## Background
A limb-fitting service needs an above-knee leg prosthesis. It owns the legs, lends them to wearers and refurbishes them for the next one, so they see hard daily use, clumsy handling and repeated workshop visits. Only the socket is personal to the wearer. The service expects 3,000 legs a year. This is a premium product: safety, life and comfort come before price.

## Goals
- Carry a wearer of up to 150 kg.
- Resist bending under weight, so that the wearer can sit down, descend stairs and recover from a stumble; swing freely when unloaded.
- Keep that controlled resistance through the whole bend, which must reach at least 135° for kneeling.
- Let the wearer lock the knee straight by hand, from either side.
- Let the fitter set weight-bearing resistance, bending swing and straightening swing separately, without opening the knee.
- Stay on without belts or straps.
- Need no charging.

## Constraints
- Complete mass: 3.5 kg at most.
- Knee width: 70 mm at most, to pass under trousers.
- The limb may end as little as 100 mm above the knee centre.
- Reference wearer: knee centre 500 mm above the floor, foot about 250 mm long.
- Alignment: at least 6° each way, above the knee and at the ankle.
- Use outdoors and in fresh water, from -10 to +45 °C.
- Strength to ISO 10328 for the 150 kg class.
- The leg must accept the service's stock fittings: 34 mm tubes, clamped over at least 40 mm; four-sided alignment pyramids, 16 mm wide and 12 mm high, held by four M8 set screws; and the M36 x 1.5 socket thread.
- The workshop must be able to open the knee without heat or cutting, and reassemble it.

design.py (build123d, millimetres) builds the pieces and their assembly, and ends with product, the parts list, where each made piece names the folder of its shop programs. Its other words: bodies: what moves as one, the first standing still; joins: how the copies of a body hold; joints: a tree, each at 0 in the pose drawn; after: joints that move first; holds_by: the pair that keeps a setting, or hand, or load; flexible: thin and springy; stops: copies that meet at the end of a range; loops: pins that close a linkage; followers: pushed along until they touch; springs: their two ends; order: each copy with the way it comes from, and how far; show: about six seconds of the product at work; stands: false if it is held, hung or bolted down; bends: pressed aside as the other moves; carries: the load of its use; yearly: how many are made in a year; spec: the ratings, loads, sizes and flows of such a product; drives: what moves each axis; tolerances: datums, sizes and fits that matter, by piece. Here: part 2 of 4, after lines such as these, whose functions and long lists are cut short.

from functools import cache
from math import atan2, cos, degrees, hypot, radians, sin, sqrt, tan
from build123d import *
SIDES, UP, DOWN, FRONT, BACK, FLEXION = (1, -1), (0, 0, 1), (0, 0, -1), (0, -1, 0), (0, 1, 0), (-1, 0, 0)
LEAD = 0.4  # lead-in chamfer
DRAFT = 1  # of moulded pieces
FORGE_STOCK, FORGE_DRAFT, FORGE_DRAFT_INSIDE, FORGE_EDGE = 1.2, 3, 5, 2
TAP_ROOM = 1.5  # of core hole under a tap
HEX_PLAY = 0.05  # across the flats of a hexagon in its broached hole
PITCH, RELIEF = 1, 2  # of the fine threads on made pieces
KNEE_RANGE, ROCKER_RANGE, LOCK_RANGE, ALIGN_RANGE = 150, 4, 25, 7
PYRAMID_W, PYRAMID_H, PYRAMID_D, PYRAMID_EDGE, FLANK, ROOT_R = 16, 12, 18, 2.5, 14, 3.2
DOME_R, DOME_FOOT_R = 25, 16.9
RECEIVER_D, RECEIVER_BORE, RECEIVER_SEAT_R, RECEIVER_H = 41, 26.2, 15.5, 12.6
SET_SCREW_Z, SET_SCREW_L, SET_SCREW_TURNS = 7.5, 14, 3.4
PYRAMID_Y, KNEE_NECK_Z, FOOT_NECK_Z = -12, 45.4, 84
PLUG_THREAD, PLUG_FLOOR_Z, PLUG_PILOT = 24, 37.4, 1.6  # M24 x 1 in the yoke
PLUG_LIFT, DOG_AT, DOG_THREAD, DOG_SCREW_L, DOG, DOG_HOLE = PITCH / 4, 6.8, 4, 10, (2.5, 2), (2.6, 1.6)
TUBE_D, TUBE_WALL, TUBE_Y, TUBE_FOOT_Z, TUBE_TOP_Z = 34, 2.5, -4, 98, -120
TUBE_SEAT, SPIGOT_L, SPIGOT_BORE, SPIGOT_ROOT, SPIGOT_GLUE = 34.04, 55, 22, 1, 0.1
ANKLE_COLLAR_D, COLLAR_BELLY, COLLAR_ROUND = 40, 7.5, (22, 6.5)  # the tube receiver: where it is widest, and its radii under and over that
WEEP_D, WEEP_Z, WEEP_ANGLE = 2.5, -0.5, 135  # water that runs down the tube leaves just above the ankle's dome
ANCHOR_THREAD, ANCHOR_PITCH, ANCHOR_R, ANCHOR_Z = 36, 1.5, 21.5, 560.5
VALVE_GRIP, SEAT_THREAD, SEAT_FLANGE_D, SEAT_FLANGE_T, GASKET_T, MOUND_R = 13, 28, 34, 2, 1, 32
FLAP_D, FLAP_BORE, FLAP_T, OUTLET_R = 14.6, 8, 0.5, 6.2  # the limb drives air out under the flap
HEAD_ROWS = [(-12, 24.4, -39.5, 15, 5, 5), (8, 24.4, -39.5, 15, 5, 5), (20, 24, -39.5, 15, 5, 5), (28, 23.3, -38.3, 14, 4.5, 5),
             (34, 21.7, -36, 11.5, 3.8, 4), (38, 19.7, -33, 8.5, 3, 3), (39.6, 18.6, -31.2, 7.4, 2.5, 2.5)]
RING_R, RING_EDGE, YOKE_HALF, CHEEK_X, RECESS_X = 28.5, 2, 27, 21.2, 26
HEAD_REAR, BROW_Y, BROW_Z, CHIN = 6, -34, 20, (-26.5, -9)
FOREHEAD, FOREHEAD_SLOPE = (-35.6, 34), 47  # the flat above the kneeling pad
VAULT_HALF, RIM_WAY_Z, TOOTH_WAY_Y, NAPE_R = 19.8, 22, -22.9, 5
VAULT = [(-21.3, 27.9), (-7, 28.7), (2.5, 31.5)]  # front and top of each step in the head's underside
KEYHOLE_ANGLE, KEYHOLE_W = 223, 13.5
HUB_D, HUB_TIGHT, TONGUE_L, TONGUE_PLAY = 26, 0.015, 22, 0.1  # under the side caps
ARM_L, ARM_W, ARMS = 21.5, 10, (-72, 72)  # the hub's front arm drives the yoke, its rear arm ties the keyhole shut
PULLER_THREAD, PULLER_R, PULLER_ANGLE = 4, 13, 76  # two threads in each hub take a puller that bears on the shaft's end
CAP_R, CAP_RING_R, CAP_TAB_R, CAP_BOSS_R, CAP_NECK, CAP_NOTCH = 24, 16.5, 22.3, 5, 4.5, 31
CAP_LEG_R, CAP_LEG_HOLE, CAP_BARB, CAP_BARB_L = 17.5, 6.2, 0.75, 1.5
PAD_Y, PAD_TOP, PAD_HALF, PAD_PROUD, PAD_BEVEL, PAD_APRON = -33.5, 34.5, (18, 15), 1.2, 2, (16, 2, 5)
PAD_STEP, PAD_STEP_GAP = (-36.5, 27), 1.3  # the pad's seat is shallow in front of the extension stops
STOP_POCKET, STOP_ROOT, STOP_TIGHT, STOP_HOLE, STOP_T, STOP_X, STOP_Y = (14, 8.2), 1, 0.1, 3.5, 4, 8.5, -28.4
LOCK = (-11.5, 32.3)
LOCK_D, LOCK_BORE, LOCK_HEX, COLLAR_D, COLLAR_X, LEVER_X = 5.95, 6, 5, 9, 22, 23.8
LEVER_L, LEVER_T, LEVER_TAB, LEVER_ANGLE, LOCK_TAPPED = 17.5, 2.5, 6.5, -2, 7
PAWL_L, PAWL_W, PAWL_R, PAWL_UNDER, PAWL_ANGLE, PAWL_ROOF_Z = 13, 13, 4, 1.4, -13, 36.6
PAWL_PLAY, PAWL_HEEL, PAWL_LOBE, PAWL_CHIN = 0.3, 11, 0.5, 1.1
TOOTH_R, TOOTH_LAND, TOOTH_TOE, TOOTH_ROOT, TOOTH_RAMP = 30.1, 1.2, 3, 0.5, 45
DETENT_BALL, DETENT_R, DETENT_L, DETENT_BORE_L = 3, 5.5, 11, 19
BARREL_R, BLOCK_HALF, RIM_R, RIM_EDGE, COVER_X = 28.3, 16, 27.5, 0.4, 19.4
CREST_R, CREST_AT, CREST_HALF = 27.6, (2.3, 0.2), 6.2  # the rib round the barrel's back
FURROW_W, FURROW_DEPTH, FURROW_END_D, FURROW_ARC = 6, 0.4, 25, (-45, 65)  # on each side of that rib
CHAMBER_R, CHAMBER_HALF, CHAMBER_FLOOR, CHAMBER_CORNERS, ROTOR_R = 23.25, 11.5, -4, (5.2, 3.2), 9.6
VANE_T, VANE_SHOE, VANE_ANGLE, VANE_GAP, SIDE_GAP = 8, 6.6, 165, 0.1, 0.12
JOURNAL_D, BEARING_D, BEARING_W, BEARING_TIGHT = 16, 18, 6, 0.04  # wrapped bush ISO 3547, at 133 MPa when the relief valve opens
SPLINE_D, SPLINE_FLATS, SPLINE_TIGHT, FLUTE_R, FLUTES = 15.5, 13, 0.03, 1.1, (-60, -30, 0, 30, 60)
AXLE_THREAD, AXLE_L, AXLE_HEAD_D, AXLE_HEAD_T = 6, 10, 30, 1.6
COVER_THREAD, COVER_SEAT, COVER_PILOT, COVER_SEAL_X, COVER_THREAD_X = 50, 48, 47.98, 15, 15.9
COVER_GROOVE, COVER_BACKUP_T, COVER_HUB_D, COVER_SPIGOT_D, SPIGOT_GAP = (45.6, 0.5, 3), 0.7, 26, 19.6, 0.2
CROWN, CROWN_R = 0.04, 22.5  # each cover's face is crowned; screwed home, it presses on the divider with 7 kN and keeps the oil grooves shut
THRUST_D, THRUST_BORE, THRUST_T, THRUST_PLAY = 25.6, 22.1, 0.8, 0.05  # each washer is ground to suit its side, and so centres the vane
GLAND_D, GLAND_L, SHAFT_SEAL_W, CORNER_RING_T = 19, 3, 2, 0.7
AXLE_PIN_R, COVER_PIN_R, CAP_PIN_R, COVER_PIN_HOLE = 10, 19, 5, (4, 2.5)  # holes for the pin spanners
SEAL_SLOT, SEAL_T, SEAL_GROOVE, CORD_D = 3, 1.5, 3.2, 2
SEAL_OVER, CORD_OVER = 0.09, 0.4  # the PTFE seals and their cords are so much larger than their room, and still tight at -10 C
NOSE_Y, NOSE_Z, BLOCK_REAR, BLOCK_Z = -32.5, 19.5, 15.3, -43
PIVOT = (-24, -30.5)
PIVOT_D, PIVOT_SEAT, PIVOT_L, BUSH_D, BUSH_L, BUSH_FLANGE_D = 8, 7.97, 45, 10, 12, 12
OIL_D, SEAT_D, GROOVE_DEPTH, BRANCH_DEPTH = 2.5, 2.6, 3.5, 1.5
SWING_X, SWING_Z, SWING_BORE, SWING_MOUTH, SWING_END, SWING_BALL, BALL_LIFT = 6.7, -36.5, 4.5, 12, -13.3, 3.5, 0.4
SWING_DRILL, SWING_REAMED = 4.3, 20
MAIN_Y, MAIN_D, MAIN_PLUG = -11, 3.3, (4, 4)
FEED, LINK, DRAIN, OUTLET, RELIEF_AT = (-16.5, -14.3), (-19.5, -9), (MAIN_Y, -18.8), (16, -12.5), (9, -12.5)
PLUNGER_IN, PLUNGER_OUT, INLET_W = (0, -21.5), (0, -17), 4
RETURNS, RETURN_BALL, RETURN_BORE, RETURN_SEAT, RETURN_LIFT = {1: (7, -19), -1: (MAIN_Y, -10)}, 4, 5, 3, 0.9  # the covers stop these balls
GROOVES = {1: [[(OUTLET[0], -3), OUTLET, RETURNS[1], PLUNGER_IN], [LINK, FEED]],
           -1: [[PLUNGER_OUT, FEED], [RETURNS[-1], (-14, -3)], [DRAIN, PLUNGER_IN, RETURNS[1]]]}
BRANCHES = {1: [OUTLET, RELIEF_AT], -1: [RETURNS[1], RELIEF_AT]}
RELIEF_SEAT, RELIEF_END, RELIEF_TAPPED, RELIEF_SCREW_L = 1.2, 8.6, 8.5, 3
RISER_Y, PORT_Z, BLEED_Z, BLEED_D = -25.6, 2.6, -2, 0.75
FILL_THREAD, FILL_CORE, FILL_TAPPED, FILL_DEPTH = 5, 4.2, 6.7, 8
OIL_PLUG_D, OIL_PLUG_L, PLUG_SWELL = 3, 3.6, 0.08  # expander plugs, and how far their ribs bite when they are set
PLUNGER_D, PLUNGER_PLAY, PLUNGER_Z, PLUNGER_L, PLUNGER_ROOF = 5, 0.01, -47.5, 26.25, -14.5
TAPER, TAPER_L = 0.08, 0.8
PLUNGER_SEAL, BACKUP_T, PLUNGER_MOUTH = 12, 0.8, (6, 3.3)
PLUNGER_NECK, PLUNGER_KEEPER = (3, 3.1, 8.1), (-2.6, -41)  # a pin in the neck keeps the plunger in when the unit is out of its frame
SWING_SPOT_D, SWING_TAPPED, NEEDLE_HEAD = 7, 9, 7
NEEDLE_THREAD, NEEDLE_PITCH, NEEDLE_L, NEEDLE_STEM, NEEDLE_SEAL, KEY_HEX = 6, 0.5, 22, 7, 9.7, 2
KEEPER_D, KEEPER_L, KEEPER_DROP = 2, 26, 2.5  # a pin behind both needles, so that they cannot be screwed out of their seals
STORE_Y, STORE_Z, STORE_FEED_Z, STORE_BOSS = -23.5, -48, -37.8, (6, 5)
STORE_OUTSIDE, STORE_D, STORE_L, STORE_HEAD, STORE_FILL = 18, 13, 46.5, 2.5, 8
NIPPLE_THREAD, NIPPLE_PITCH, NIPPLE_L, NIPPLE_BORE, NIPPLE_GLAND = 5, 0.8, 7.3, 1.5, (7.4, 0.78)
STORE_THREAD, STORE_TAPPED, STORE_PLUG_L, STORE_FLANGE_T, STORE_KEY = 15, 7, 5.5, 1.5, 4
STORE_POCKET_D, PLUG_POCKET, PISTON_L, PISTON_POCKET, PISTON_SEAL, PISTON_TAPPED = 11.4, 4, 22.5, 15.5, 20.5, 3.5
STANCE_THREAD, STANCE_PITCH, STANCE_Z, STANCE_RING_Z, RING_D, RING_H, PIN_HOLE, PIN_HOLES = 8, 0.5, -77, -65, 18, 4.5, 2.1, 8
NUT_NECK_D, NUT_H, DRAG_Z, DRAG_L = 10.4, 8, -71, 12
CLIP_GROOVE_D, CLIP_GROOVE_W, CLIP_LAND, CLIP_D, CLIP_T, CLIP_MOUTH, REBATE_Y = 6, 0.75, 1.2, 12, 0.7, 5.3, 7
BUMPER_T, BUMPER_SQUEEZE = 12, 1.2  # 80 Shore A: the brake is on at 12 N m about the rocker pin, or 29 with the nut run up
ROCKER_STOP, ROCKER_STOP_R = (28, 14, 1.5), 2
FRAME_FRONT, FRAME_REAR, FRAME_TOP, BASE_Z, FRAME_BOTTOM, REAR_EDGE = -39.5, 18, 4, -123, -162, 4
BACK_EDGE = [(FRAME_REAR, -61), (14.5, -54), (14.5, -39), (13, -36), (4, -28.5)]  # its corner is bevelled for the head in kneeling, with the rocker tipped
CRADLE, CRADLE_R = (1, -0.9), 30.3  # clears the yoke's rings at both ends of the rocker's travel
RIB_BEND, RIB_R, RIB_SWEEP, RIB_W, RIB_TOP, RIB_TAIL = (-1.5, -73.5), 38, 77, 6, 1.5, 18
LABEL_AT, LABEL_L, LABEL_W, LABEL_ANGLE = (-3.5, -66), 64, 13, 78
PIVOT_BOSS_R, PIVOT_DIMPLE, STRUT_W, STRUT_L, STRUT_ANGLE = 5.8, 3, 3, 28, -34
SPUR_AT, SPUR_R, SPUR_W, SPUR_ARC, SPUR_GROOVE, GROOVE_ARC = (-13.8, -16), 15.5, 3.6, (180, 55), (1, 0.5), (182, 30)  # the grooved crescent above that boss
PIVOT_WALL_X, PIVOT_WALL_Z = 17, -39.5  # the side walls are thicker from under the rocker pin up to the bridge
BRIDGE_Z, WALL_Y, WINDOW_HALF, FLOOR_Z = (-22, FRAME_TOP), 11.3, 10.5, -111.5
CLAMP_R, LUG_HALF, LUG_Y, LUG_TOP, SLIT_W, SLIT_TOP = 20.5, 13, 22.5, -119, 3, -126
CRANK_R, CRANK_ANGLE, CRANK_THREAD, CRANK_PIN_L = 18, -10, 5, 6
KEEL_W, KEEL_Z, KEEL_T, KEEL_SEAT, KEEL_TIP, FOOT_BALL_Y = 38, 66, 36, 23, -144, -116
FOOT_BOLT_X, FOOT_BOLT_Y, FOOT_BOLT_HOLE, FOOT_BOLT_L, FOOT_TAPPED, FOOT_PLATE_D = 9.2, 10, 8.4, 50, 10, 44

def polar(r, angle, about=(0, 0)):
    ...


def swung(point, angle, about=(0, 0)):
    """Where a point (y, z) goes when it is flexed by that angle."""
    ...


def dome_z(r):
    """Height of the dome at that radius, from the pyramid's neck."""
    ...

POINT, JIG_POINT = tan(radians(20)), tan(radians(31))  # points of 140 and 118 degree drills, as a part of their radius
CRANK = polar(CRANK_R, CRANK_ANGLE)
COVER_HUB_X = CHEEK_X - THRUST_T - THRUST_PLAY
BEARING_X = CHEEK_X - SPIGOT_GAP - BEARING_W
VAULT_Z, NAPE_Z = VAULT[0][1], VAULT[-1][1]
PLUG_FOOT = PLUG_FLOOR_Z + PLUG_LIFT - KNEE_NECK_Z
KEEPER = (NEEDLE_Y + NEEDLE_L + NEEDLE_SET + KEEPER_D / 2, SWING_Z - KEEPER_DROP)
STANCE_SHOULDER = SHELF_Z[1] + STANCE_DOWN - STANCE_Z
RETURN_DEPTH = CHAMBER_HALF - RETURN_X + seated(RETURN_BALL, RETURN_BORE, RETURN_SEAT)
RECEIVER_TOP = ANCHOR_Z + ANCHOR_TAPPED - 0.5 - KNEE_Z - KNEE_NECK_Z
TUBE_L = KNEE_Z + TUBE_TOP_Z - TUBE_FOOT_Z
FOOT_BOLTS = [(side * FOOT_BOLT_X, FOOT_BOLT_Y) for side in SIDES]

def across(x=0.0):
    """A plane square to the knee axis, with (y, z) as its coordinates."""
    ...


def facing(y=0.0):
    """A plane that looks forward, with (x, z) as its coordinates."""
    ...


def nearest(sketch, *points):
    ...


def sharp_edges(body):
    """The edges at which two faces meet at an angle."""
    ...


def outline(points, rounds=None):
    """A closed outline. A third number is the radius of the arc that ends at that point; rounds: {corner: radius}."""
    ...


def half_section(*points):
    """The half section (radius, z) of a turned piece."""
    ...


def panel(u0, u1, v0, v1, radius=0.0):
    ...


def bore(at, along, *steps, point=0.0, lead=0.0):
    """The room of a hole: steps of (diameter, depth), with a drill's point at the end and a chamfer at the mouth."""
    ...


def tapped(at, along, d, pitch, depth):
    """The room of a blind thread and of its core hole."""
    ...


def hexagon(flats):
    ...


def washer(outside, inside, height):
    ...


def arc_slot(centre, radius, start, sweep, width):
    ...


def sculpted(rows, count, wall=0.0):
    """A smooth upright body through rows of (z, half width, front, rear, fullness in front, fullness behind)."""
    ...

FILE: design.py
def make_valve_flap():
    return washer(FLAP_D, FLAP_BORE, FLAP_T)


def make_valve_gasket():
    return washer(SEAT_FLANGE_D, SEAT_THREAD, GASKET_T)


# ---------------------------------------------------------------- pyramids, receivers and tube; z = 0 at the pyramid's neck

def set_screw_planes():
    """The outer ends of the four set screws, square to the pyramid's flanks."""
    reach = PYRAMID_W / 2 - (PYRAMID_H - SET_SCREW_Z) * tan(radians(FLANK))
    ways = [Vector(*polar(cos(radians(FLANK)), 90 * k), -sin(radians(FLANK))) for k in range(4)]
    return [Plane(Vector(*polar(reach, 90 * k), SET_SCREW_Z) + way * SET_SCREW_L, z_dir=way) for k, way in enumerate(ways)]


def stub():
    """The end of a half section: over the dome and up the round stub that the flanks are cut from."""
    r = PYRAMID_D / 2
    return (r, 0, -DOME_R), (r, PYRAMID_H - PYRAMID_EDGE), (r - PYRAMID_EDGE, PYRAMID_H, -PYRAMID_EDGE), (0, PYRAMID_H)


def beside_flank():
    """What is cut away beside one flank, down to its rounded root."""
    neck, top = (PYRAMID_W / 2 + rise * tan(radians(FLANK)) for rise in (-PYRAMID_H, 1))
    return outline([(neck, 0), (PYRAMID_D, 0), (PYRAMID_D, PYRAMID_H + 1), (top, PYRAMID_H + 1)], {0: ROOT_R})


def flanked(blank):
    with BuildPart() as pyramid:
        add(blank)
        for k in range(4):
            extrude(Rot(0, 0, 90 * k) * (Plane.XZ * beside_flank()), PYRAMID_D, both=True, mode=Mode.SUBTRACT)
    return pyramid.part


def knee_pyramid_blank():
    r, thread = PLUG_THREAD / 2, PLUG_FOOT + PLUG_PILOT
    with BuildPart() as blank:
        revolve(half_section((0, PLUG_FOOT), (r - 0.7, PLUG_FOOT), (r - 0.7, thread), (r, thread + 0.6), (r, dome_z(r)), *stub()), Axis.Z)
    return blank.part


DOG_HOLES = [((u * DOG_AT, v * DOG_AT, PLUG_FOOT), UP) for u in SIDES for v in SIDES]


def make_knee_pyramid():
    with BuildPart() as pyramid:
        add(flanked(knee_pyramid_blank()))
        add([bore(at, way, DOG_HOLE, point=JIG_POINT) for at, way in DOG_HOLES], mode=Mode.SUBTRACT)
    return pyramid.part


def foot_pyramid_blank():
    r, foot, rim = FOOT_PLATE_D / 2, KEEL_Z - FOOT_NECK_Z, dome_z(18.5)
    with BuildPart() as blank:
        revolve(half_section((0, foot), (r - LEAD, foot), (r, foot + LEAD), (r, rim - 1.5), (r - 1.5, rim, -1.5), (18.5, rim), *stub()), Axis.Z)
    return blank.part


def make_foot_pyramid():
    with BuildPart() as pyramid:
        add(flanked(foot_pyramid_blank()))
        add([bore((*at, KEEL_Z - FOOT_NECK_Z), UP, (8, FOOT_TAPPED), (6.8, FOOT_TAPPED + TAP_ROOM), point=POINT) for at in FOOT_BOLTS], mode=Mode.SUBTRACT)
    return pyramid.part


def receiver_seat():
    """The start of a receiver's half section: the hollow face that rides on the dome."""
    return (RECEIVER_BORE / 2, dome_z(RECEIVER_BORE / 2)), (RECEIVER_SEAT_R, dome_z(RECEIVER_SEAT_R), DOME_R), (16.2, dome_z(RECEIVER_SEAT_R)), (17.4, -2.8)


def tapped_for_set_screws(blank):
    with BuildPart() as receiver:
        add(blank)
        add([bore(p.origin + p.z_dir * 3, -p.z_dir, (8, SET_SCREW_L - 1)) for p in set_screw_planes()], mode=Mode.SUBTRACT)
    return receiver.part


def socket_receiver_blank():
    r, thread, top = RECEIVER_D / 2, ANCHOR_THREAD / 2, RECEIVER_TOP
    with BuildPart() as blank:
        revolve(half_section(*receiver_seat(), (r, 4.5), (r, RECEIVER_H), (thread - 1.1, RECEIVER_H), (thread - 1.1, RECEIVER_H + 2.5), (thread, RECEIVER_H + 2.5),
                             (thread, top - 1), (thread - 1, top), (RECEIVER_BORE / 2, top)), Axis.Z)
    return blank.part


def make_socket_receiver():
    return tapped_for_set_screws(socket_receiver_blank())


def tube_receiver_blank():
    """A round-bellied collar. The spigot is thickest at its rounded root, where the ankle's moment enters, and thins toward its end."""
    r, shoulder, spigot = ANKLE_COLLAR_D / 2, TUBE_FOOT_Z - FOOT_NECK_Z, TUBE_D / 2 - TUBE_WALL - SPIGOT_GLUE
    top, wide, narrow, neck = shoulder + SPIGOT_L, RECEIVER_BORE / 2, SPIGOT_BORE / 2, TUBE_D / 2 + 0.6
    with BuildPart() as blank:
        revolve(half_section(*receiver_seat(), (r, COLLAR_BELLY, -COLLAR_ROUND[0]), (neck, shoulder - 1.5, -COLLAR_ROUND[1]), (neck, shoulder),
                             (spigot + SPIGOT_ROOT, shoulder), (spigot, shoulder + SPIGOT_ROOT, SPIGOT_ROOT), (spigot, top - 1), (spigot - LEAD, top), (wide, top), (wide, top - 15),
                             (narrow, shoulder + 5), (narrow, shoulder - 0.5), (wide, shoulder - 2.6)), Axis.Z)
    return blank.part


WEEP = ((*polar(RECEIVER_D / 2, WEEP_ANGLE), WEEP_Z), (*polar(-1, WEEP_ANGLE), 0))


def make_tube_receiver():
    with BuildPart() as receiver:
        add(tube_receiver_blank())
        add(bore(*WEEP, (WEEP_D, 9)), mode=Mode.SUBTRACT)
    return tapped_for_set_screws(receiver.part)


def make_tube():
    r, inner = TUBE_D / 2, TUBE_D / 2 - TUBE_WALL
    with BuildPart() as tube:
        revolve(half_section((inner, SPIGOT_ROOT), (inner + 0.7, 0), (r - LEAD, 0), (r, LEAD), (r, TUBE_L - LEAD), (r - LEAD, TUBE_L), (inner, TUBE_L)), Axis.Z)
    return tube.part


# ---------------------------------------------------------------- knee head

@cache
def head_skin():
    return sculpted(HEAD_ROWS, 24)


def pad_face(play=0.0):
    low, high = PAD_HALF
    return outline([(-low - play, BROW_Z - 10 * play), (low + play, BROW_Z - 10 * play), (high + play, PAD_TOP + play), (-high - play, PAD_TOP + play)], {2: 5, 3: 5})


def brow_wall():
    """What stands in the pad's seat, in front of the extension stops."""
    return extrude(across() * panel(PAD_STEP[0], 0, 0, PAD_STEP[1]), 30, both=True, mode=Mode.PRIVATE)


def hub_outline(over, tongue, tongue_w):
    """The drive hub or its seat, with the keyhole toward +x."""
    with BuildSketch() as sketch:
        Circle(HUB_D / 2 + over)
        add(panel(0, tongue, -tongue_w / 2, tongue_w / 2, 1))
        for angle in ARMS:
            add(panel(0, ARM_L + over, -over - ARM_W / 2, ARM_W / 2 + over, 3.2 + over), rotation=angle)
        fillet([v for v in sketch.vertices() if hypot(v.X, v.Y) < HUB_D / 2 + 1 and abs(v.Y) > 1], 3.2 - over)
    return sketch.sketch


def hub_face():
    return hub_outline(HUB_TIGHT, TONGUE_L, KEYHOLE_W - 2 * TONGUE_PLAY)


def head_side():
    with BuildSketch() as side:
        add(outline([CHIN, (HEAD_REAR, CHIN[1]), (HEAD_REAR, 45), (-45, 45), (-45, BROW_Z), (BROW_Y, BROW_Z)], {5: 1.6}))
        with Locations(FOREHEAD):
            add(panel(-20, 20, 0, 20), rotation=FOREHEAD_SLOPE, mode=Mode.SUBTRACT)
        Circle(RING_R - 0.05)
        fillet(nearest(side, (HEAD_REAR, RING_R)), NAPE_R)
    return side.sketch


def stop_face(over=0.0):
    with BuildSketch() as face:
        SlotOverall(*(size + over for size in STOP_POCKET))
    return face.sketch


def stop_pocket():
    with BuildPart() as pocket:
        extrude(stop_face(), STOP_T)
        fillet(pocket.edges().group_by(Axis.Z)[-1], STOP_ROOT)
    return pocket.part


def tooth_way():
    return panel(-CREST_HALF - 1.8, CREST_HALF + 1.8, TOOTH_WAY_Y, 0, 2.2)


DOG_SCREWS = [(side * DOG_AT, PYRAMID_Y - DOG_AT, PLUG_FLOOR_Z) for side in SIDES]


def make_yoke():
    with BuildPart() as yoke:
        add(head_skin())
        extrude(across() * head_side(), 30, both=True, mode=Mode.INTERSECT)
        revolve(outline([(-YOKE_HALF, 0), (YOKE_HALF, 0), (YOKE_HALF, RING_R), (-YOKE_HALF, RING_R)], {2: RING_EDGE, 3: RING_EDGE}), Axis.X)
        rim = PLUG_THREAD / 2
        dome = half_section((0, -6), (DOME_FOOT_R, -6), (DOME_FOOT_R, dome_z(DOME_FOOT_R)), (rim, dome_z(rim), -DOME_R), (0, dome_z(rim)))
        revolve(Pos(0, PYRAMID_Y, KNEE_NECK_Z) * dome, Axis((0, PYRAMID_Y, 0), (0, 0, 1)))
        depth = KNEE_NECK_Z - PLUG_FLOOR_Z
        add(bore((0, PYRAMID_Y, KNEE_NECK_Z), DOWN, (PLUG_THREAD, depth - PLUG_PILOT), (PLUG_THREAD - 1, depth)), mode=Mode.SUBTRACT)
        add([bore(at, DOWN, (DOG_THREAD, PLUG_FLOOR_Z - VAULT_Z)) for at in DOG_SCREWS], mode=Mode.SUBTRACT)
        # the room between the cheeks, stepped over the rocker and the pawl
        pawl = PAWL_W / 2 + 0.15
        for top, plan in ((BROW_Z, panel(-CHEEK_X, CHEEK_X, -50, 50)), (RIM_WAY_Z, panel(-CHEEK_X, CHEEK_X, VAULT[0][0], 50, 6.2)),
                          *((z, panel(-VAULT_HALF, VAULT_HALF, y, 50, 6.2)) for y, z in VAULT),
                          (RIM_WAY_Z, tooth_way()),
                          (PAWL_ROOF_Z, panel(-pawl, pawl, LOCK[0] - 4.8, 3.8, 2.2)),
                          (PAWL_ROOF_Z, panel(-pawl - 2.1, pawl + 2.1, LOCK[0] - 4.8, LOCK[0] - 0.2, 2.2))):
            extrude(Plane.XY.offset(top) * plan, -70, mode=Mode.SUBTRACT)
        extrude(across() * (Rot(0, 0, KEYHOLE_ANGLE) * hub_outline(0, RING_R + 6, KEYHOLE_W)), 30, both=True, mode=Mode.SUBTRACT)
        add(extrude(facing(PAD_Y) * pad_face(0.15), 10, mode=Mode.PRIVATE) - brow_wall(), mode=Mode.SUBTRACT)
        for side in SIDES:
            add(bore((side * RECESS_X, 0, 0), (side, 0, 0), (2 * CAP_R + 0.4, 5)), mode=Mode.SUBTRACT)
            add(bore((side * COLLAR_X, *LOCK), (side, 0, 0), (COLLAR_D + 0.5, 6)), mode=Mode.SUBTRACT)
            add(Pos(side * STOP_X, STOP_Y, NOSE_Z) * stop_pocket(), mode=Mode.SUBTRACT)
        through = [(LOCK, LOCK_BORE), (CRANK, CRANK_THREAD), (polar(-CAP_LEG_R, KEYHOLE_ANGLE), CAP_LEG_HOLE)]
        add([bore((30, *at), (-1, 0, 0), (d, 60)) for at, d in through], mode=Mode.SUBTRACT)
        add(bore((0, PAD_Y, LOCK[1]), BACK, (4, 6.5), (3.3, DETENT_BORE_L)), mode=Mode.SUBTRACT)  # detent
    return yoke.part


def yoke_punch():
    """The room that is forged between the cheeks."""
    half, roof, foot = CHEEK_X - FORGE_STOCK, BROW_Z - FORGE_STOCK, -RING_R - 2 * FORGE_STOCK
    tip = half - (roof - foot) * tan(radians(FORGE_DRAFT_INSIDE))
    with BuildPart() as punch:
        extrude(facing() * outline([(-half, foot), (half, foot), (tip, roof), (-tip, roof)], {2: 6, 3: 6}), 50, both=True)
    return punch.part


def yoke_forging():
    """A fork, parted through the knee axis."""
    ring, half, crown, lean = RING_R + FORGE_STOCK, YOKE_HALF + FORGE_STOCK, DOME_FOOT_R + FORGE_STOCK, tan(radians(FORGE_DRAFT))
    front, rear, top = HEAD_ROWS[0][2] - FORGE_STOCK, HEAD_REAR + 2 * FORGE_STOCK, KNEE_NECK_Z + dome_z(PLUG_THREAD / 2) + FORGE_STOCK
    side = outline([(front - ring * lean, -2), (-ring / 2, -ring), (0, -ring), (ring, 0, -ring), (*polar(ring, 42), -ring), (rear, top - 3), (PYRAMID_Y + crown - 4, top),
                    (PYRAMID_Y - crown, top), (front, ring + 3)], dict.fromkeys((0, 1, 4, 5, 6, 7, 8), 5))
    cheek = [(half, -ring - 1), (half + ring * lean, 0), (half, ring), (crown - 2, top + 2)]
    with BuildPart() as forging:
        extrude(across() * side, 2 * half, both=True)
        extrude(facing() * outline(cheek + [(-x, z) for x, z in reversed(cheek)], {1: 30, 2: 8, 5: 8, 6: 30}), 2 * ring, both=True, mode=Mode.INTERSECT)
        fillet(sharp_edges(forging.part), FORGE_EDGE)
        add(yoke_punch(), mode=Mode.SUBTRACT)
    return forging.part


def make_kneeling_pad():
    with BuildPart() as pad:
        extrude(facing(PAD_Y) * pad_face(), 12, taper=DRAFT)
        add(Pos(0, -PAD_PROUD, 0) * head_skin(), mode=Mode.INTERSECT)
        front = HEAD_ROWS[0][2] - PAD_PROUD
        extrude(across() * outline([(front - 1, BROW_Z), (front + PAD_BEVEL, BROW_Z), (front - 1, BROW_Z + PAD_BEVEL + 1)]), 30, both=True, mode=Mode.SUBTRACT)
        add(Pos(0, 0, PAD_STEP_GAP) * brow_wall(), mode=Mode.SUBTRACT)
        half, thick, drop = PAD_APRON  # closes the gap over the front cover
        extrude(facing(PAD_STEP[0]) * panel(-half, half, BROW_Z - drop, BROW_Z + 1), thick)
    return pad.part


def spline(over=0.0):
    """The knee shaft's fluted end, so much over the hub's hole. Its two flats pass through the yoke's keyhole, toward +x."""
    with BuildSketch() as section:
        Circle((SPLINE_D + over) / 2)
        Rectangle(2 * SPLINE_D, SPLINE_FLATS + over, mode=Mode.INTERSECT)
        with Locations([polar(side * SPLINE_D / 2, angle) for side in SIDES for angle in FLUTES]):
            Circle(FLUTE_R - over / 2, mode=Mode.SUBTRACT)
    return section.sketch


PULLER_HOLES = [polar(PULLER_R, side * PULLER_ANGLE) for side in SIDES]


def make_drive_hub():
    """Pressed dry onto the spline and into the yoke, and drawn off again for service."""
    with BuildPart() as hub:
        extrude(hub_face(), RECESS_X - CHEEK_X)
        chamfer(hub.edges().group_by(Axis.Z)[0] + hub.edges().group_by(Axis.Z)[-1], 0.3)
        extrude(spline(), 10, mode=Mode.SUBTRACT)
        add(bore((CAP_LEG_R, 0, 0), UP, (CAP_LEG_HOLE, 10)), mode=Mode.SUBTRACT)
        add([bore((*at, 0), UP, (PULLER_THREAD, 10)) for at in PULLER_HOLES], mode=Mode.SUBTRACT)
    return hub.part


def make_axle_screw():
    r, head = AXLE_THREAD / 2, AXLE_HEAD_D / 2
    with BuildPart() as screw:
        revolve(half_section((0, -AXLE_L), (r - 0.7, -AXLE_L), (r, 0.7 - AXLE_L), (r, -RELIEF), (r - 0.7, -RELIEF), (r - 0.7, 0), (head, 0),
                             (head, AXLE_HEAD_T - LEAD), (head - LEAD, AXLE_HEAD_T), (0, AXLE_HEAD_T)), Axis.Z)
        with PolarLocations(AXLE_PIN_R, 2, start_angle=90):
            Hole(1.5)
    return screw.part


def side_cap_hollow():
    with BuildPart() as hollow:
        revolve(half_section((0, 0), (CAP_R - 1.8, 0), (CAP_R - 1.8, 0.8), (18, 1.8), (0, 1.8)), Axis.Z)
        with BuildSketch():
            add(outline([(-2.5, 0), polar(2 * CAP_R, -CAP_NOTCH, (-2.5, 0)), polar(2 * CAP_R, CAP_NOTCH, (-2.5, 0))]))
            Circle(AXLE_HEAD_D / 2 + LEAD, mode=Mode.SUBTRACT)
        extrude(amount=2, mode=Mode.SUBTRACT)
    return hollow.part


def make_side_cap():
    r, grip = CAP_LEG_HOLE / 2 - CAP_BARB - 0.15, RECESS_X - CHEEK_X
    with BuildPart() as leg:  # the thin disc gives, so the legs lean inward until their barbs are through; the barbs' sloped backs let it be prised off
        with BuildSketch(Plane.XY.offset(2.2)):
            Circle(r)
        extrude(amount=-grip - 2.2)
        for drop, shift, radius in ((0, 0, r), (CAP_BARB / 3, CAP_BARB, r), (CAP_BARB_L, 0, r - 0.1)):
            with BuildSketch(Plane((shift, 0, -grip - drop))):
                Circle(radius)
        loft(ruled=True)
    with BuildSketch() as notches:  # on each side of the tab's neck
        add(outline([(0, 0), polar(2 * CAP_R, -CAP_NOTCH), polar(2 * CAP_R, CAP_NOTCH)]))
        Circle(CAP_RING_R + 0.1, mode=Mode.SUBTRACT)
        Rectangle(4 * CAP_R, CAP_NECK, mode=Mode.SUBTRACT)
    with BuildPart() as cap:
        revolve(half_section((0, 0), (CAP_R, 0), (CAP_R, 1.2), (CAP_RING_R + 1, 3.2, -14), (CAP_RING_R, 2.9), (2.5, 4, -130), (1.5, 3), (0, 3)), Axis.Z)
        add(side_cap_hollow(), mode=Mode.SUBTRACT)
        extrude(notches.sketch, 5, mode=Mode.SUBTRACT)
        half = KEYHOLE_W / 2 - 0.25  # the tab that closes the keyhole, with its round boss
        end, boss = sqrt((RING_R - 0.6) ** 2 - half**2), RING_R - 0.7 - CAP_BOSS_R
        extrude(Plane.XY.offset(0.2) * outline([(CAP_TAB_R, -half), (end, -half), (end, half, 0.6 - RING_R), (CAP_TAB_R, half)]), -4.6)
        revolve(Pos(boss, 0, 0) * half_section((0, 0), (CAP_BOSS_R, 0), (CAP_BOSS_R, 1.4), (CAP_BOSS_R - 1.5, 2.9, -1.5), (0, 2.9)), Axis((boss, 0, 0), UP))
        add([Rot(0, 0, angle) * Pos(CAP_LEG_R + CAP_LEG_HOLE / 2 - r - 0.05, 0, 0) * leg.part for angle in (0, 180)])
    return cap.part


def lock_shaft_blank():
    r, end = LOCK_D / 2, LEVER_X + LEVER_T - 0.2
    with BuildPart() as blank:
        revolve(half_section((0, -end), (r - 0.6, -end), (r, 0.6 - end), (r, end - 0.6), (r - 0.6, end), (0, end)), Axis.Z)
        add([tapped((0, 0, side * end), (0, 0, -side), 3, 0.5, LOCK_TAPPED) for side in SIDES], mode=Mode.SUBTRACT)
    return blank.part


def shaped_ends(blank, section, shoulder, angle=0.0):
    with BuildPart() as shaft:
        add(blank)
        for side in SIDES:
            with BuildSketch(Plane.XY.offset(side * shoulder)):
                Circle(JOURNAL_D)
                add(section, rotation=angle, mode=Mode.SUBTRACT)
            extrude(amount=side * 10, mode=Mode.SUBTRACT)
    return shaft.part


PAWL_PIN_WAY = Vector(*polar(1, 90 + PAWL_ANGLE - LEVER_ANGLE), 0)


def make_lock_shaft():
    with BuildPart() as shaft:
        add(shaped_ends(lock_shaft_blank(), hexagon(LOCK_HEX - HEX_PLAY), LEVER_X))
        add(bore(PAWL_PIN_WAY * -5, PAWL_PIN_WAY, (2, 10)), mode=Mode.SUBTRACT)
    return shaft.part


def make_lock_pawl():
    u, v = polar(1, PAWL_ANGLE + LOCK_RANGE)
    tip, heel = PAWL_L - PAWL_PLAY, (PAWL_ROOF_Z - LOCK[1] - PAWL_HEEL * v) / u  # the heel meets the yoke's roof when the lock is off
    with BuildPart() as pawl:
        with BuildSketch():
            SlotCenterPoint((-PAWL_LOBE / 2, 0), (0, 0), 2 * PAWL_R)
            add(outline([polar(PAWL_R, -64), (7.5, -PAWL_UNDER), (tip - PAWL_CHIN, -PAWL_UNDER), (tip, PAWL_CHIN - PAWL_UNDER), (tip, PAWL_UNDER),
                         (PAWL_HEEL, heel), (0, PAWL_R)]))
            with Locations([polar(DETENT_R + 0.1, 180 - PAWL_ANGLE - turn) for turn in (0, LOCK_RANGE)]):
                Circle(DETENT_BALL / 2 + 0.1, mode=Mode.SUBTRACT)
            Circle(LOCK_BORE / 2, mode=Mode.SUBTRACT)
        extrude(amount=PAWL_W / 2, both=True)
        add(bore((0, 6, 0), FRONT, (2, 12)), mode=Mode.SUBTRACT)
    return pawl.part


def make_lock_lever():
    with BuildPart() as lever:
        with BuildSketch():
            Circle(4)
            add(outline([polar(4, -82), (LEVER_L - 4, -1.6), (LEVER_L - 4, 1.6), polar(4, 82)]))
            add(hexagon(LOCK_HEX), mode=Mode.SUBTRACT)
        extrude(amount=LEVER_T)
        with BuildSketch():  # finger tab
            with Locations((LEVER_L - 2, 0)):
                SlotCenterToCenter(4, 3.2)
        extrude(amount=LEVER_TAB)
    return lever.part


def make_lock_collar():
    return washer(COLLAR_D, LOCK_BORE + 0.1, LEVER_X - COLLAR_X - 0.1)

# ---------------------------------------------------------------- hydraulic unit

def rocker_side():
    """The valve block and nose. Its slanted back stops the yoke in full flexion; its heel lands on the frame."""
    root, slope = swung((HEAD_REAR, 20), KNEE_RANGE), tan(radians(KNEE_RANGE - 90))
    heel = BLOCK_Z + (BLOCK_REAR - WALL_Y) * tan(radians(ROCKER_RANGE))
    with BuildSketch() as side:
        add(outline([(NOSE_Y, NOSE_Z), (NOSE_Y, BLOCK_Z), (WALL_Y, BLOCK_Z), (BLOCK_REAR, heel), (BLOCK_REAR, root[1] - (BLOCK_REAR - root[0]) * slope), root, (0, NOSE_Z)], {0: 0.8, 1: 10}))
        Circle(BARREL_R)
        fillet(nearest(side, swung((HEAD_REAR, BARREL_R), KNEE_RANGE), (-21, NOSE_Z)), 3.2)
    return side.sketch


# The lock's tooth is laid out along the pawl and square to it, from the knee axis.
TOOTH_FACE = swung(LOCK, PAWL_ANGLE)[0] + PAWL_L
TOE_ALONG = TOOTH_FACE - TOOTH_ROOT - (TOOTH_TOE - TOOTH_ROOT) * sin(radians(TOOTH_RAMP))
TOE_CENTRE = (TOE_ALONG, sqrt((BARREL_R + TOOTH_TOE) ** 2 - TOE_ALONG**2))


def lock_tooth():
    """It stands on the uncut barrel; it is short and runs out in wide toes, so that it draws little of the hoop stress."""
    toe, top = [u * BARREL_R / (BARREL_R + TOOTH_TOE) for u in TOE_CENTRE], sqrt(TOOTH_R**2 - TOOTH_FACE**2)
    root, back = polar(TOOTH_TOE - TOOTH_ROOT, TOOTH_RAMP - 90, TOE_CENTRE), (TOOTH_FACE + TOOTH_LAND, top)
    with BuildSketch() as tooth:
        Circle(BARREL_R)
        add(outline([(0, 0), tuple(toe), (*polar(TOOTH_ROOT, TOOTH_RAMP - 90, root), -TOOTH_TOE), (TOOTH_FACE, root[1], -TOOTH_ROOT), (TOOTH_FACE, top),
                     back, polar(4, -TOOTH_RAMP, back)]))
        fillet(nearest(tooth, polar(2, -TOOTH_RAMP, back)), 3.8)
    return Rot(0, 0, PAWL_ANGLE) * tooth.sketch


def crest_side():
    with BuildSketch() as side:
        add(lock_tooth())
        with Locations(CREST_AT):
            Circle(CREST_R)
    return side.sketch


def oil_groove(path):
    with BuildSketch() as groove:
        for a, b in zip(path, path[1:]):
            SlotCenterPoint(((a[0] + b[0]) / 2, (a[1] + b[1]) / 2), b, OIL_D)
    return groove.sketch


def plugged(at, along, length):
    """A drilled passage with the seat of its expander plug."""
    return bore(at, along, (OIL_PLUG_D, OIL_PLUG_L + 0.2), (OIL_D, length), point=POINT)


DRILLINGS = [*(((side * SWING_X, FEED[0], BLOCK_Z), UP, FEED[1] - BLOCK_Z) for side in SIDES),  # mouth, direction and length of each plugged passage
             ((0, NOSE_Y, LINK[1]), BACK, LINK[0] - NOSE_Y + 2), ((0, NOSE_Y, PORT_Z), BACK, 12), ((0, NOSE_Y, BLEED_Z), BACK, RISER_Y - NOSE_Y),
             ((0, NOSE_Y, STORE_FEED_Z), BACK, MAIN_Y - NOSE_Y), ((-BLOCK_HALF, MAIN_Y, SWING_Z), (1, 0, 0), BLOCK_HALF + SWING_X)]
INLET = [(side * (INLET_W - OIL_D) / 2, PLUNGER_IN[1]) for side in SIDES]
MAIN_L = RETURNS[-1][1] + 1 - BLOCK_Z
RETURN_HOLES = {1: 2 * CHAMBER_HALF, -1: CHAMBER_HALF}  # through to the far groove, and in to the main


def store_boss():
    return panel(-STORE_BOSS[0], STORE_BOSS[0], NOSE_Y, STORE_Y + STORE_BOSS[1])


def furrow():
    return arc_slot((0, 0), BARREL_R - FURROW_DEPTH + FURROW_END_D / 2, FURROW_ARC[0], FURROW_ARC[1] - FURROW_ARC[0], FURROW_END_D)


def rocker_blank(recess, floor):
    """The rocker's outside and chamber, with recesses of that diameter down to x = floor."""
    with BuildPart() as blank:
        extrude(across() * rocker_side(), BLOCK_HALF, both=True)
        extrude(across() * crest_side(), CREST_HALF, both=True)
        rim = [(COVER_X, 0), (COVER_X, RIM_R - RIM_EDGE), (COVER_X - RIM_EDGE, RIM_R)]
        revolve(outline(rim + [(-x, r) for x, r in reversed(rim)]), Axis.X)
        extrude(Plane.XY.offset(STORE_Z) * store_boss(), PIVOT[1] - STORE_Z)
        with BuildSketch(across()) as chamber:
            Circle(CHAMBER_R)
            add(panel(-30, 30, -30, CHAMBER_FLOOR), mode=Mode.SUBTRACT)
            for side, radius in zip(SIDES, CHAMBER_CORNERS):
                fillet(nearest(chamber, (side * CHAMBER_R, CHAMBER_FLOOR)), radius)
            Circle(ROTOR_R)
            SlotOverall(2 * (ROTOR_R - VANE_GAP + SEAL_GROOVE), SEAL_SLOT, rotation=90)
        extrude(amount=COVER_X, both=True, mode=Mode.SUBTRACT)
        for side in SIDES:
            add(bore((side * floor, 0, 0), (side, 0, 0), (recess, 15)), mode=Mode.SUBTRACT)
            extrude(across(side * CREST_HALF) * furrow(), FURROW_W, dir=(side, 0, 0), mode=Mode.SUBTRACT)
            for path, depth in [*((path, GROOVE_DEPTH) for path in GROOVES[side]), (BRANCHES[side], BRANCH_DEPTH)]:
                extrude(across(side * (CHAMBER_HALF - depth)) * oil_groove(path), side * 5, mode=Mode.SUBTRACT)
    return blank.part


def rocker_forging():
    """Parted in the middle, with the chamber sunk from both sides."""
    half, slope = COVER_X + FORGE_STOCK, tan(radians(FORGE_DRAFT))
    ring, nose, foot = TOOTH_R + FORGE_STOCK, NOSE_Y - 1.5 * FORGE_STOCK, STORE_Z - FORGE_STOCK
    side = outline([(nose, NOSE_Z + 3), (nose, foot), (MAIN_Y, foot), (BLOCK_REAR + 2, BLOCK_Z - 2), polar(ring, -20), (*polar(ring, 50), -ring),
                    (*polar(ring, 105), -ring)], {0: 4, 1: 4, 2: 12, 3: 4, 4: 12, 6: 12})
    with BuildPart() as forging:
        loft([across() * grown(side, half * slope), across(half) * grown(side, 0.01)], ruled=True)
        fillet(forging.edges().group_by(Axis.X)[-1], FORGE_EDGE)
        mouth = panel(-ROTOR_R - 3, ROTOR_R + 3, CHAMBER_FLOOR + FORGE_STOCK, CHAMBER_R - 3 * FORGE_STOCK, 10)
        dimple = extrude(across(half) * mouth, 4 - half, taper=FORGE_DRAFT_INSIDE, mode=Mode.PRIVATE).solid()
        add(dimple.fillet(4, dimple.edges().group_by(Axis.X)[0]), mode=Mode.SUBTRACT)
        mirror(about=Plane.YZ)
    return forging.part


def cover_seat():
    """Corners (radius, x) of a cover's seat before it is threaded: the O-ring passes clear of the thread and enters its bore by a cone."""
    core = (COVER_THREAD - PITCH) / 2
    return (COVER_SEAT / 2, CHAMBER_HALF), (COVER_SEAT / 2, COVER_SEAL_X), (core, COVER_THREAD_X), (core, COVER_X - 0.5), (COVER_THREAD / 2, COVER_X)


def make_rocker():
    plunger, store = (0, 0, BLOCK_Z), (0, STORE_Y, STORE_Z)
    holes = [bore((BLOCK_HALF, *PIVOT), (-1, 0, 0), (BUSH_D, 2 * BLOCK_HALF)),
             *(bore((BLOCK_HALF, *at), (-1, 0, 0), (KEEPER_D, 2 * BLOCK_HALF)) for at in (KEEPER, PLUNGER_KEEPER)),
             bore(plunger, UP, (PLUNGER_D, PLUNGER_ROOF - BLOCK_Z - 1), (PLUNGER_D - 0.2, PLUNGER_ROOF - BLOCK_Z)),
             bore(plunger, UP, PLUNGER_MOUTH, point=sqrt(3)),  # the O-ring passes the pin's hole untouched
             *(bore((side * CHAMBER_HALF, *FEED), (-side, 0, 0), (OIL_D, CHAMBER_HALF - SWING_X + 0.5), point=POINT) for side in SIDES),
             *(bore((-CHAMBER_HALF, *at), (1, 0, 0), (OIL_D, CHAMBER_HALF)) for at in (PLUNGER_OUT, DRAIN)),
             bore((CHAMBER_HALF, *LINK), (-1, 0, 0), (OIL_D, CHAMBER_HALF + 2), point=POINT),
             bore((0, MAIN_Y, BLOCK_Z), UP, (MAIN_PLUG[0], MAIN_PLUG[1]), (MAIN_D, MAIN_L), point=POINT),
             bore((-CHAMBER_HALF, *RELIEF_AT), (1, 0, 0), (FILL_THREAD, RELIEF_TAPPED), (FILL_CORE, CHAMBER_HALF + RELIEF_END), point=POINT),
             bore((CHAMBER_HALF, *RELIEF_AT), (-1, 0, 0), (RELIEF_SEAT, CHAMBER_HALF)),
             bore((0, NOSE_Y, BLEED_Z), BACK, (BLEED_D, 12)),
             bore((0, RISER_Y, NOSE_Z), DOWN, (FILL_THREAD, FILL_TAPPED), (FILL_CORE, FILL_DEPTH), point=POINT),
             bore((0, RISER_Y, NOSE_Z), DOWN, (SEAT_D, NOSE_Z - LINK[1] + 0.5), point=POINT),
             bore(store, UP, NIPPLE_GLAND), tapped(store, UP, NIPPLE_THREAD, NIPPLE_PITCH, NIPPLE_L + TAP_ROOM),
             *(plugged(*drilling) for drilling in DRILLINGS)]
    for side in SIDES:
        mouth, face = (side * SWING_X, SWING_MOUTH, SWING_Z), (side * CHAMBER_HALF, *RETURNS[side])
        holes += [bore(mouth, BACK, (SWING_SPOT_D, 5)), tapped(mouth, FRONT, NEEDLE_THREAD, NEEDLE_PITCH, SWING_TAPPED),
                  bore(mouth, FRONT, (SWING_BORE, SWING_REAMED), (SWING_DRILL, SWING_MOUTH - SWING_END), point=POINT),
                  bore(mouth, FRONT, (SEAT_D, SWING_MOUTH - FEED[0] + 0.5), point=POINT),
                  bore(face, (-side, 0, 0), (RETURN_BORE, RETURN_DEPTH), point=POINT), bore(face, (-side, 0, 0), (RETURN_SEAT, RETURN_HOLES[side]))]
    with BuildPart() as rocker:
        add(rocker_blank(COVER_SEAT, CHAMBER_HALF))
        for side in SIDES:
            revolve(outline([(side * x, r) for r, x in ((0, CHAMBER_HALF), *cover_seat(), (0, COVER_X))]), Axis.X, mode=Mode.SUBTRACT)
            add(bore((side * COVER_THREAD_X, 0, 0), (side, 0, 0), (COVER_THREAD, 10)), mode=Mode.SUBTRACT)
        extrude(across() * oil_groove(INLET), CHAMBER_HALF, mode=Mode.SUBTRACT)
        for hole in holes:
            add(hole, mode=Mode.SUBTRACT)
    return rocker.part


def vane_shaft_blank(stock=0.0):
    """As turned, with that much left on the journals and the vane's sides for grinding."""
    r, half, end = JOURNAL_D / 2 + stock, CHAMBER_HALF - SIDE_GAP + stock, RECESS_X - 0.2
    crest = (SPLINE_D + SPLINE_TIGHT) / 2
    side = [(CHAMBER_R - VANE_GAP, half), (r, half), (r, CHEEK_X - 0.5), (crest, CHEEK_X), (crest, end - 0.5), (6.2, end), (0, end)]
    with BuildPart() as blank:
        revolve(half_section(*[(u, -v) for u, v in reversed(side)], *side), Axis.Z)
        add([bore((0, 0, way * end), (0, 0, -way), (AXLE_THREAD, AXLE_L + 1.5), (5, AXLE_L + 3.5), point=POINT) for way in SIDES], mode=Mode.SUBTRACT)
    return blank.part


def rotor_section():
    """The vane widens to a shoe on the side that leads in extension."""
    with BuildSketch() as rotor:
        Circle(ROTOR_R - VANE_GAP)
        add(outline([(0, -VANE_T / 2), (CHAMBER_R + 2, -VANE_T / 2), (CHAMBER_R + 2, VANE_SHOE), (CHAMBER_R - 3, VANE_SHOE), (0, VANE_T / 4)]))
        fillet([v for v in rotor.vertices() if 0 < v.X < ROTOR_R], 3.2)
    return rotor.sketch


def make_vane_shaft(stock=0.0):
    with BuildPart() as shaft:
        add(shaped_ends(vane_shaft_blank(stock), spline(SPLINE_TIGHT), CHEEK_X, KEYHOLE_ANGLE - VANE_ANGLE))
        extrude(rotor_section(), 30, both=True, mode=Mode.INTERSECT)
        with BuildSketch():  # the seal's groove runs over the tip and down both sides to the hub
            with Locations((CHAMBER_R, 0)):
                SlotOverall(2 * SEAL_GROOVE, SEAL_SLOT)
        extrude(amount=30, both=True, mode=Mode.SUBTRACT)
        with BuildSketch(across(ROTOR_R - VANE_GAP)):
            with Locations([(0, side * CHAMBER_HALF) for side in SIDES]):
                SlotOverall(2 * SEAL_GROOVE, SEAL_SLOT, rotation=90)
        extrude(amount=CHAMBER_R, mode=Mode.SUBTRACT)
    return shaft.part


SEAL_L, SEAL_W, VANE_SEAL_H = 2 * CHAMBER_HALF + SEAL_OVER, SEAL_SLOT - 0.1, CHAMBER_R - ROTOR_R + VANE_GAP
STRIP_L, SEAL_SHOULDER = SEAL_L - 2 * CROWN, VANE_SEAL_H - CHAMBER_R + CROWN_R  # both seals follow the covers' crown


def make_vane_seal():
    """One piece for the vane's tip and both its sides: cords press it on the bore and the covers, and its legs end on the corner rings."""
    with BuildPart() as seal:
        with BuildSketch():
            side = [(STRIP_L / 2, 0), (SEAL_L / 2, SEAL_SHOULDER), (SEAL_L / 2, VANE_SEAL_H)]
            add(outline([*side, *((-u, v) for u, v in reversed(side))]))
            add(panel(SEAL_T - SEAL_L / 2, SEAL_L / 2 - SEAL_T, -5, VANE_SEAL_H - SEAL_T, 1.05), mode=Mode.SUBTRACT)
        extrude(amount=SEAL_W / 2, both=True)
    return seal.part


def make_seal_strip():
    """Lies in the divider, on the rotor's hub and both corner rings; the covers squeeze its ends."""
    with BuildPart() as strip:
        with BuildSketch():
            Rectangle(STRIP_L, SEAL_T, align=(Align.CENTER, Align.MIN))
        extrude(amount=SEAL_W / 2, both=True)
    return strip.part


COVER_PIN_HOLES = [((*polar(COVER_PIN_R, angle), COVER_X - CHAMBER_HALF), DOWN) for angle in range(45, 360, 90)]


def make_chamber_cover(stock=0.0):
    """z = 0 is the rim of the face that closes the chamber; stock is left on it, on the pilot and in the bearing seat for grinding."""
    face, step, thread, floor = (x - CHAMBER_HALF for x in (COVER_X, COVER_HUB_X, COVER_THREAD_X, BEARING_X))
    r, pilot, hub, land, seat = COVER_THREAD / 2, COVER_PILOT / 2 + stock, COVER_HUB_D / 2, JOURNAL_D / 2 + 0.06, BEARING_D / 2 - stock
    (root, start, end), spigot, top = COVER_GROOVE, COVER_SPIGOT_D / 2, floor + BEARING_W
    with BuildPart() as cover:
        revolve(half_section((GLAND_D / 2, -CROWN - stock), (CROWN_R, -stock), (pilot - 0.2 - 2 * stock, -stock), (pilot, 0.2 + stock),
                             (pilot, start), (root / 2, start), (root / 2, end), (pilot, end),
                             (pilot, thread), (r - 0.5, thread), (r, thread + 0.5), (r, face - LEAD), (r - LEAD, face), (hub, face), (hub, step), (spigot, step),
                             (spigot, top), (seat + 0.2, top), (seat, top - 0.2), (seat, floor), (land, floor), (land, GLAND_L), (GLAND_D / 2, GLAND_L)), Axis.Z)
        add([bore(at, way, COVER_PIN_HOLE, point=JIG_POINT) for at, way in COVER_PIN_HOLES], mode=Mode.SUBTRACT)
    return cover.part


def make_corner_ring():
    """Tight in the gland, and pressed onto the rotor's shoulder by a wave washer; oil that gets behind it presses it harder on both."""
    return washer(GLAND_D + SEAL_OVER, JOURNAL_D + 0.1, CORNER_RING_T)


def make_thrust_washer(stock=0.0):
    """Runs round the wiper, between the cover and the drive hub, which sits on the shaft's shoulder: the yoke's width plays no part in the end play."""
    return washer(THRUST_D, THRUST_BORE, THRUST_T + stock)


def make_rocker_bush():
    """The bore closes by 0.03 when the bush is pressed in; the overhanging flange stays clear of the pin."""
    r, inner, flange = BUSH_D / 2 + 0.02, PIVOT_D / 2 + 0.035, PIVOT_WALL_X - BLOCK_HALF - 0.1
    with BuildPart() as bush:
        revolve(half_section((inner, -BUSH_L), (r - 0.3, -BUSH_L), (r, 0.6 - BUSH_L), (r, 0), (BUSH_FLANGE_D / 2, 0), (BUSH_FLANGE_D / 2, flange - LEAD),
                             (BUSH_FLANGE_D / 2 - LEAD, flange), (inner, flange)), Axis.Z)
        add(bore((0, 0, flange), DOWN, (PIVOT_D + 0.4, flange), point=POINT), mode=Mode.SUBTRACT)
    return bush.part


def ring_groove(r, bore_d, z, backup=0.0):
    """The part of a half section that holds an O-ring of 1 mm cord in that bore, and a back-up ring under it."""
    return (r, z - 0.7 - backup), (bore_d / 2 - 0.78, z - 0.7 - backup), (bore_d / 2 - 0.78, z + 0.7), (r, z + 0.7)


def needle_blank():
    r, thread = SWING_BORE / 2 - 0.04, NEEDLE_THREAD / 2
    with BuildPart() as blank:
        revolve(half_section((0, 0), (0.9, 0), (1.2, 0.3), (1.2, NEEDLE_STEM), (r - 0.3, NEEDLE_STEM), (r, NEEDLE_STEM + 0.3), *ring_groove(r, SWING_BORE, NEEDLE_SEAL),
                             (r, NEEDLE_L - NEEDLE_HEAD), (thread, NEEDLE_L - NEEDLE_HEAD + 0.5), (thread, NEEDLE_L - 0.3), (thread - 0.3, NEEDLE_L), (0, NEEDLE_L)), Axis.Z)
        add(bore((0, 0, NEEDLE_L), DOWN, (KEY_HEX, 3.5), point=POINT), mode=Mode.SUBTRACT)
    return blank.part


def make_swing_needle():
    with BuildPart() as needle:
        add(needle_blank())
        extrude(Plane.XY.offset(NEEDLE_L) * hexagon(KEY_HEX), -2.5, mode=Mode.SUBTRACT)
    return needle.part


def make_stance_plunger(stock=0.0):
    r, (neck, low, high) = (PLUNGER_D - PLUNGER_PLAY) / 2 + stock, PLUNGER_NECK
    with BuildPart() as plunger:
        revolve(half_section((0, 0), (0.6, 0), (2.1, 0.5, -4), (r, 1.2), (r, low), (neck / 2, low), (neck / 2, high), (r, high),
                             *ring_groove(r, PLUNGER_D, PLUNGER_SEAL, BACKUP_T), (r, PLUNGER_L - TAPER_L), (r - TAPER, PLUNGER_L),
                             (1.4, PLUNGER_L), (1.4, PLUNGER_L + 1.2), (1.1, PLUNGER_L + 1.5), (0, PLUNGER_L + 1.5)), Axis.Z)
    return plunger.part


def make_accumulator_cylinder():
    """z = 0 is the shoulder that seals under the rocker."""
    r, thread, root = STORE_OUTSIDE / 2, NIPPLE_THREAD / 2, NIPPLE_THREAD / 2 - 0.55
    with BuildPart() as cylinder:
        revolve(half_section((0, -STORE_L), (r, -STORE_L), (r, -LEAD), (r - LEAD, 0), (root, 0), (root, RELIEF), (thread, RELIEF), (thread, NIPPLE_L - 0.55),
                             (root, NIPPLE_L), (0, NIPPLE_L)), Axis.Z)
        add(bore((0, 0, -STORE_L), UP, (STORE_THREAD, STORE_TAPPED), (STORE_THREAD - PITCH, STORE_TAPPED + TAP_ROOM), point=1), mode=Mode.SUBTRACT)
        add(bore((0, 0, -STORE_L), UP, (STORE_D, STORE_L - STORE_HEAD), (NIPPLE_BORE, STORE_L + NIPPLE_L)), mode=Mode.SUBTRACT)
    return cylinder.part


def make_accumulator_piston():
    r = STORE_D / 2 - 0.04
    with BuildPart() as piston:
        revolve(half_section((0, 0), (r, 0), *ring_groove(r, STORE_D, PISTON_SEAL), (r, PISTON_L - 0.3), (r - 0.3, PISTON_L), (0, PISTON_L)), Axis.Z)
        add(bore((0, 0, 0), UP, (STORE_POCKET_D, PISTON_POCKET)), mode=Mode.SUBTRACT)
        add(tapped((0, 0, PISTON_POCKET), UP, 3, 0.5, PISTON_TAPPED), mode=Mode.SUBTRACT)  # for the charging screw
    return piston.part


def accumulator_plug_blank():
    r, flange = STORE_THREAD / 2, STORE_OUTSIDE / 2
    with BuildPart() as blank:
        revolve(half_section((0, -STORE_FLANGE_T), (flange, -STORE_FLANGE_T), (flange, 0), (r - 0.65, 0), (r - 0.65, TAP_ROOM), (r, TAP_ROOM),
                             (r, STORE_PLUG_L - 0.6), (r - 0.6, STORE_PLUG_L), (0, STORE_PLUG_L)), Axis.Z)
        add(bore((0, 0, STORE_PLUG_L), DOWN, (STORE_POCKET_D, PLUG_POCKET), (STORE_KEY, STORE_PLUG_L + STORE_FLANGE_T)), mode=Mode.SUBTRACT)
    return blank.part


def make_accumulator_plug():
    with BuildPart() as plug:
        add(accumulator_plug_blank())
        extrude(hexagon(STORE_KEY), STORE_PLUG_L, both=True, mode=Mode.SUBTRACT)  # takes the key, and vents and drains the spring's room
    return plug.part


def pin_tool_holes(z):
    """Mouth and direction of the holes round a setting ring."""
    return [((*polar(RING_D / 2, angle), z), (*polar(-1, angle), 0)) for angle in range(0, 360, 360 // PIN_HOLES)]


def make_stance_screw():
    r, ring, low, top = STANCE_THREAD / 2, RING_D / 2, STANCE_RING_Z - STANCE_Z, PLUNGER_Z - STANCE_Z
    high, root, groove = low + RING_H, r - 0.7, CLIP_GROOVE_D / 2
    with BuildPart() as screw:
        revolve(half_section((0, 0), (r - LEAD, 0), (r, LEAD), (r, CLIP_LAND), (groove, CLIP_LAND), (groove, CLIP_LAND + CLIP_GROOVE_W), (r, CLIP_LAND + CLIP_GROOVE_W),
                             (r, STANCE_SHOULDER - RELIEF), (root, STANCE_SHOULDER - RELIEF), (root, STANCE_SHOULDER),
                             (r + 1.5, STANCE_SHOULDER), (r + 1.5, low), (ring - LEAD, low), (ring, low + LEAD), (ring, high - LEAD), (ring - LEAD, high),
                             (root, high), (root, high + RELIEF), (r, high + RELIEF), (r, top - 0.7), (root, top), (0, top)), Axis.Z)
        add([bore(at, way, (PIN_HOLE, 3), point=JIG_POINT) for at, way in pin_tool_holes(low + RING_H / 2)], mode=Mode.SUBTRACT)
    return screw.part


def make_preload_nut():
    with BuildPart() as nut:
        add(washer(RING_D, STANCE_THREAD, RING_H))
        chamfer(nut.edges().filter_by(GeomType.CIRCLE).group_by(SortBy.RADIUS)[-1], LEAD)
        add(washer(NUT_NECK_D, STANCE_THREAD, NUT_H))  # centres the bumper
        add([bore(at, way, (PIN_HOLE, 3), point=JIG_POINT) for at, way in pin_tool_holes(RING_H / 2)], mode=Mode.SUBTRACT)
    return nut.part


def make_threshold_bumper():
    return washer(RING_D, NUT_NECK_D + 0.4, BUMPER_T)


def make_extension_stop():
    with BuildPart() as stop:
        with BuildSketch():
            add(stop_face(STOP_TIGHT))
            with GridLocations(STOP_POCKET[0] - STOP_POCKET[1], 0, 2, 1):
                Circle(STOP_HOLE / 2, mode=Mode.SUBTRACT)
        extrude(amount=STOP_T)
    return stop.part


def make_rocker_stop():
    with BuildPart() as stop:
        with BuildSketch():
            RectangleRounded(*ROCKER_STOP[:2], ROCKER_STOP_R)
        extrude(amount=ROCKER_STOP[2])
    return stop.part


# ---------------------------------------------------------------- frame and covers

def frame_side(top=FRAME_TOP):
    with BuildSketch() as side:
        add(outline([(FRAME_FRONT, BROW_Z), (FRAME_FRONT, RIB_BEND[1]), (*polar(RIB_R, 225, RIB_BEND), -RIB_R), (TUBE_Y - CLAMP_R - 0.5, BASE_Z), (FRAME_REAR, BASE_Z),
                     *BACK_EDGE, (CHIN[0] - 1.2, CHIN[1]), (BROW_Y - 1, BROW_Z)], {2: 5.2}))
        add(panel(-50, 0, top, 30), mode=Mode.SUBTRACT)
        with Locations(CRADLE):
            Circle(CRADLE_R, mode=Mode.SUBTRACT)
    return side.sketch


def rib_line(radius, tail):
    """Where the curved rib's edge of that radius starts to bend, stops bending and ends."""
    bent = polar(radius, 180 + RIB_SWEEP, RIB_BEND)
    return polar(radius, 180, RIB_BEND), bent, polar(tail, 270 + RIB_SWEEP, bent)


def curved_rib():
    (a, b, c), (d, e, f) = rib_line(RIB_R, RIB_TAIL), rib_line(RIB_R - RIB_W, RIB_TAIL)
    return outline([(a[0], RIB_TOP + 2), a, (*b, -RIB_R), c, f, e, (*d, RIB_R - RIB_W), (d[0], RIB_TOP - 4)], {0: 1.8, 3: 2, 4: 2, 7: 2})


def behind_rib(radius):
    """All that lies behind and above the curved rib's edge of that radius."""
    a, b, c = rib_line(radius, 55)
    return outline([(a[0], 30), a, (*b, -radius), c, (c[0], 30)])


def label_rib():
    """The raised label pad, the strut that ties it to the rocker pin's boss, and the spur above that boss."""
    with BuildSketch() as rib:
        with Locations(LABEL_AT):
            u, v = LABEL_L / 2, LABEL_W / 2
            add(outline([(-u, -v), (u, -v), (u, v), (-u, v)], {0: 2.2, 1: 6.5, 2: 4.5, 3: 4.5}), rotation=LABEL_ANGLE)
        with Locations(PIVOT):
            Circle(PIVOT_BOSS_R)
            add(panel(0, STRUT_L, -STRUT_W / 2, STRUT_W / 2, 1.2), rotation=STRUT_ANGLE)
        add(arc_slot(SPUR_AT, SPUR_R, *SPUR_ARC, SPUR_W))
        roots = [polar(PIVOT_BOSS_R, angle + side * 18, PIVOT) for angle in (STRUT_ANGLE, 118) for side in SIDES]
        fillet(nearest(rib, *roots, *(polar(21, STRUT_ANGLE + side * 4, PIVOT) for side in SIDES)), 2.1)
    return rib.sketch
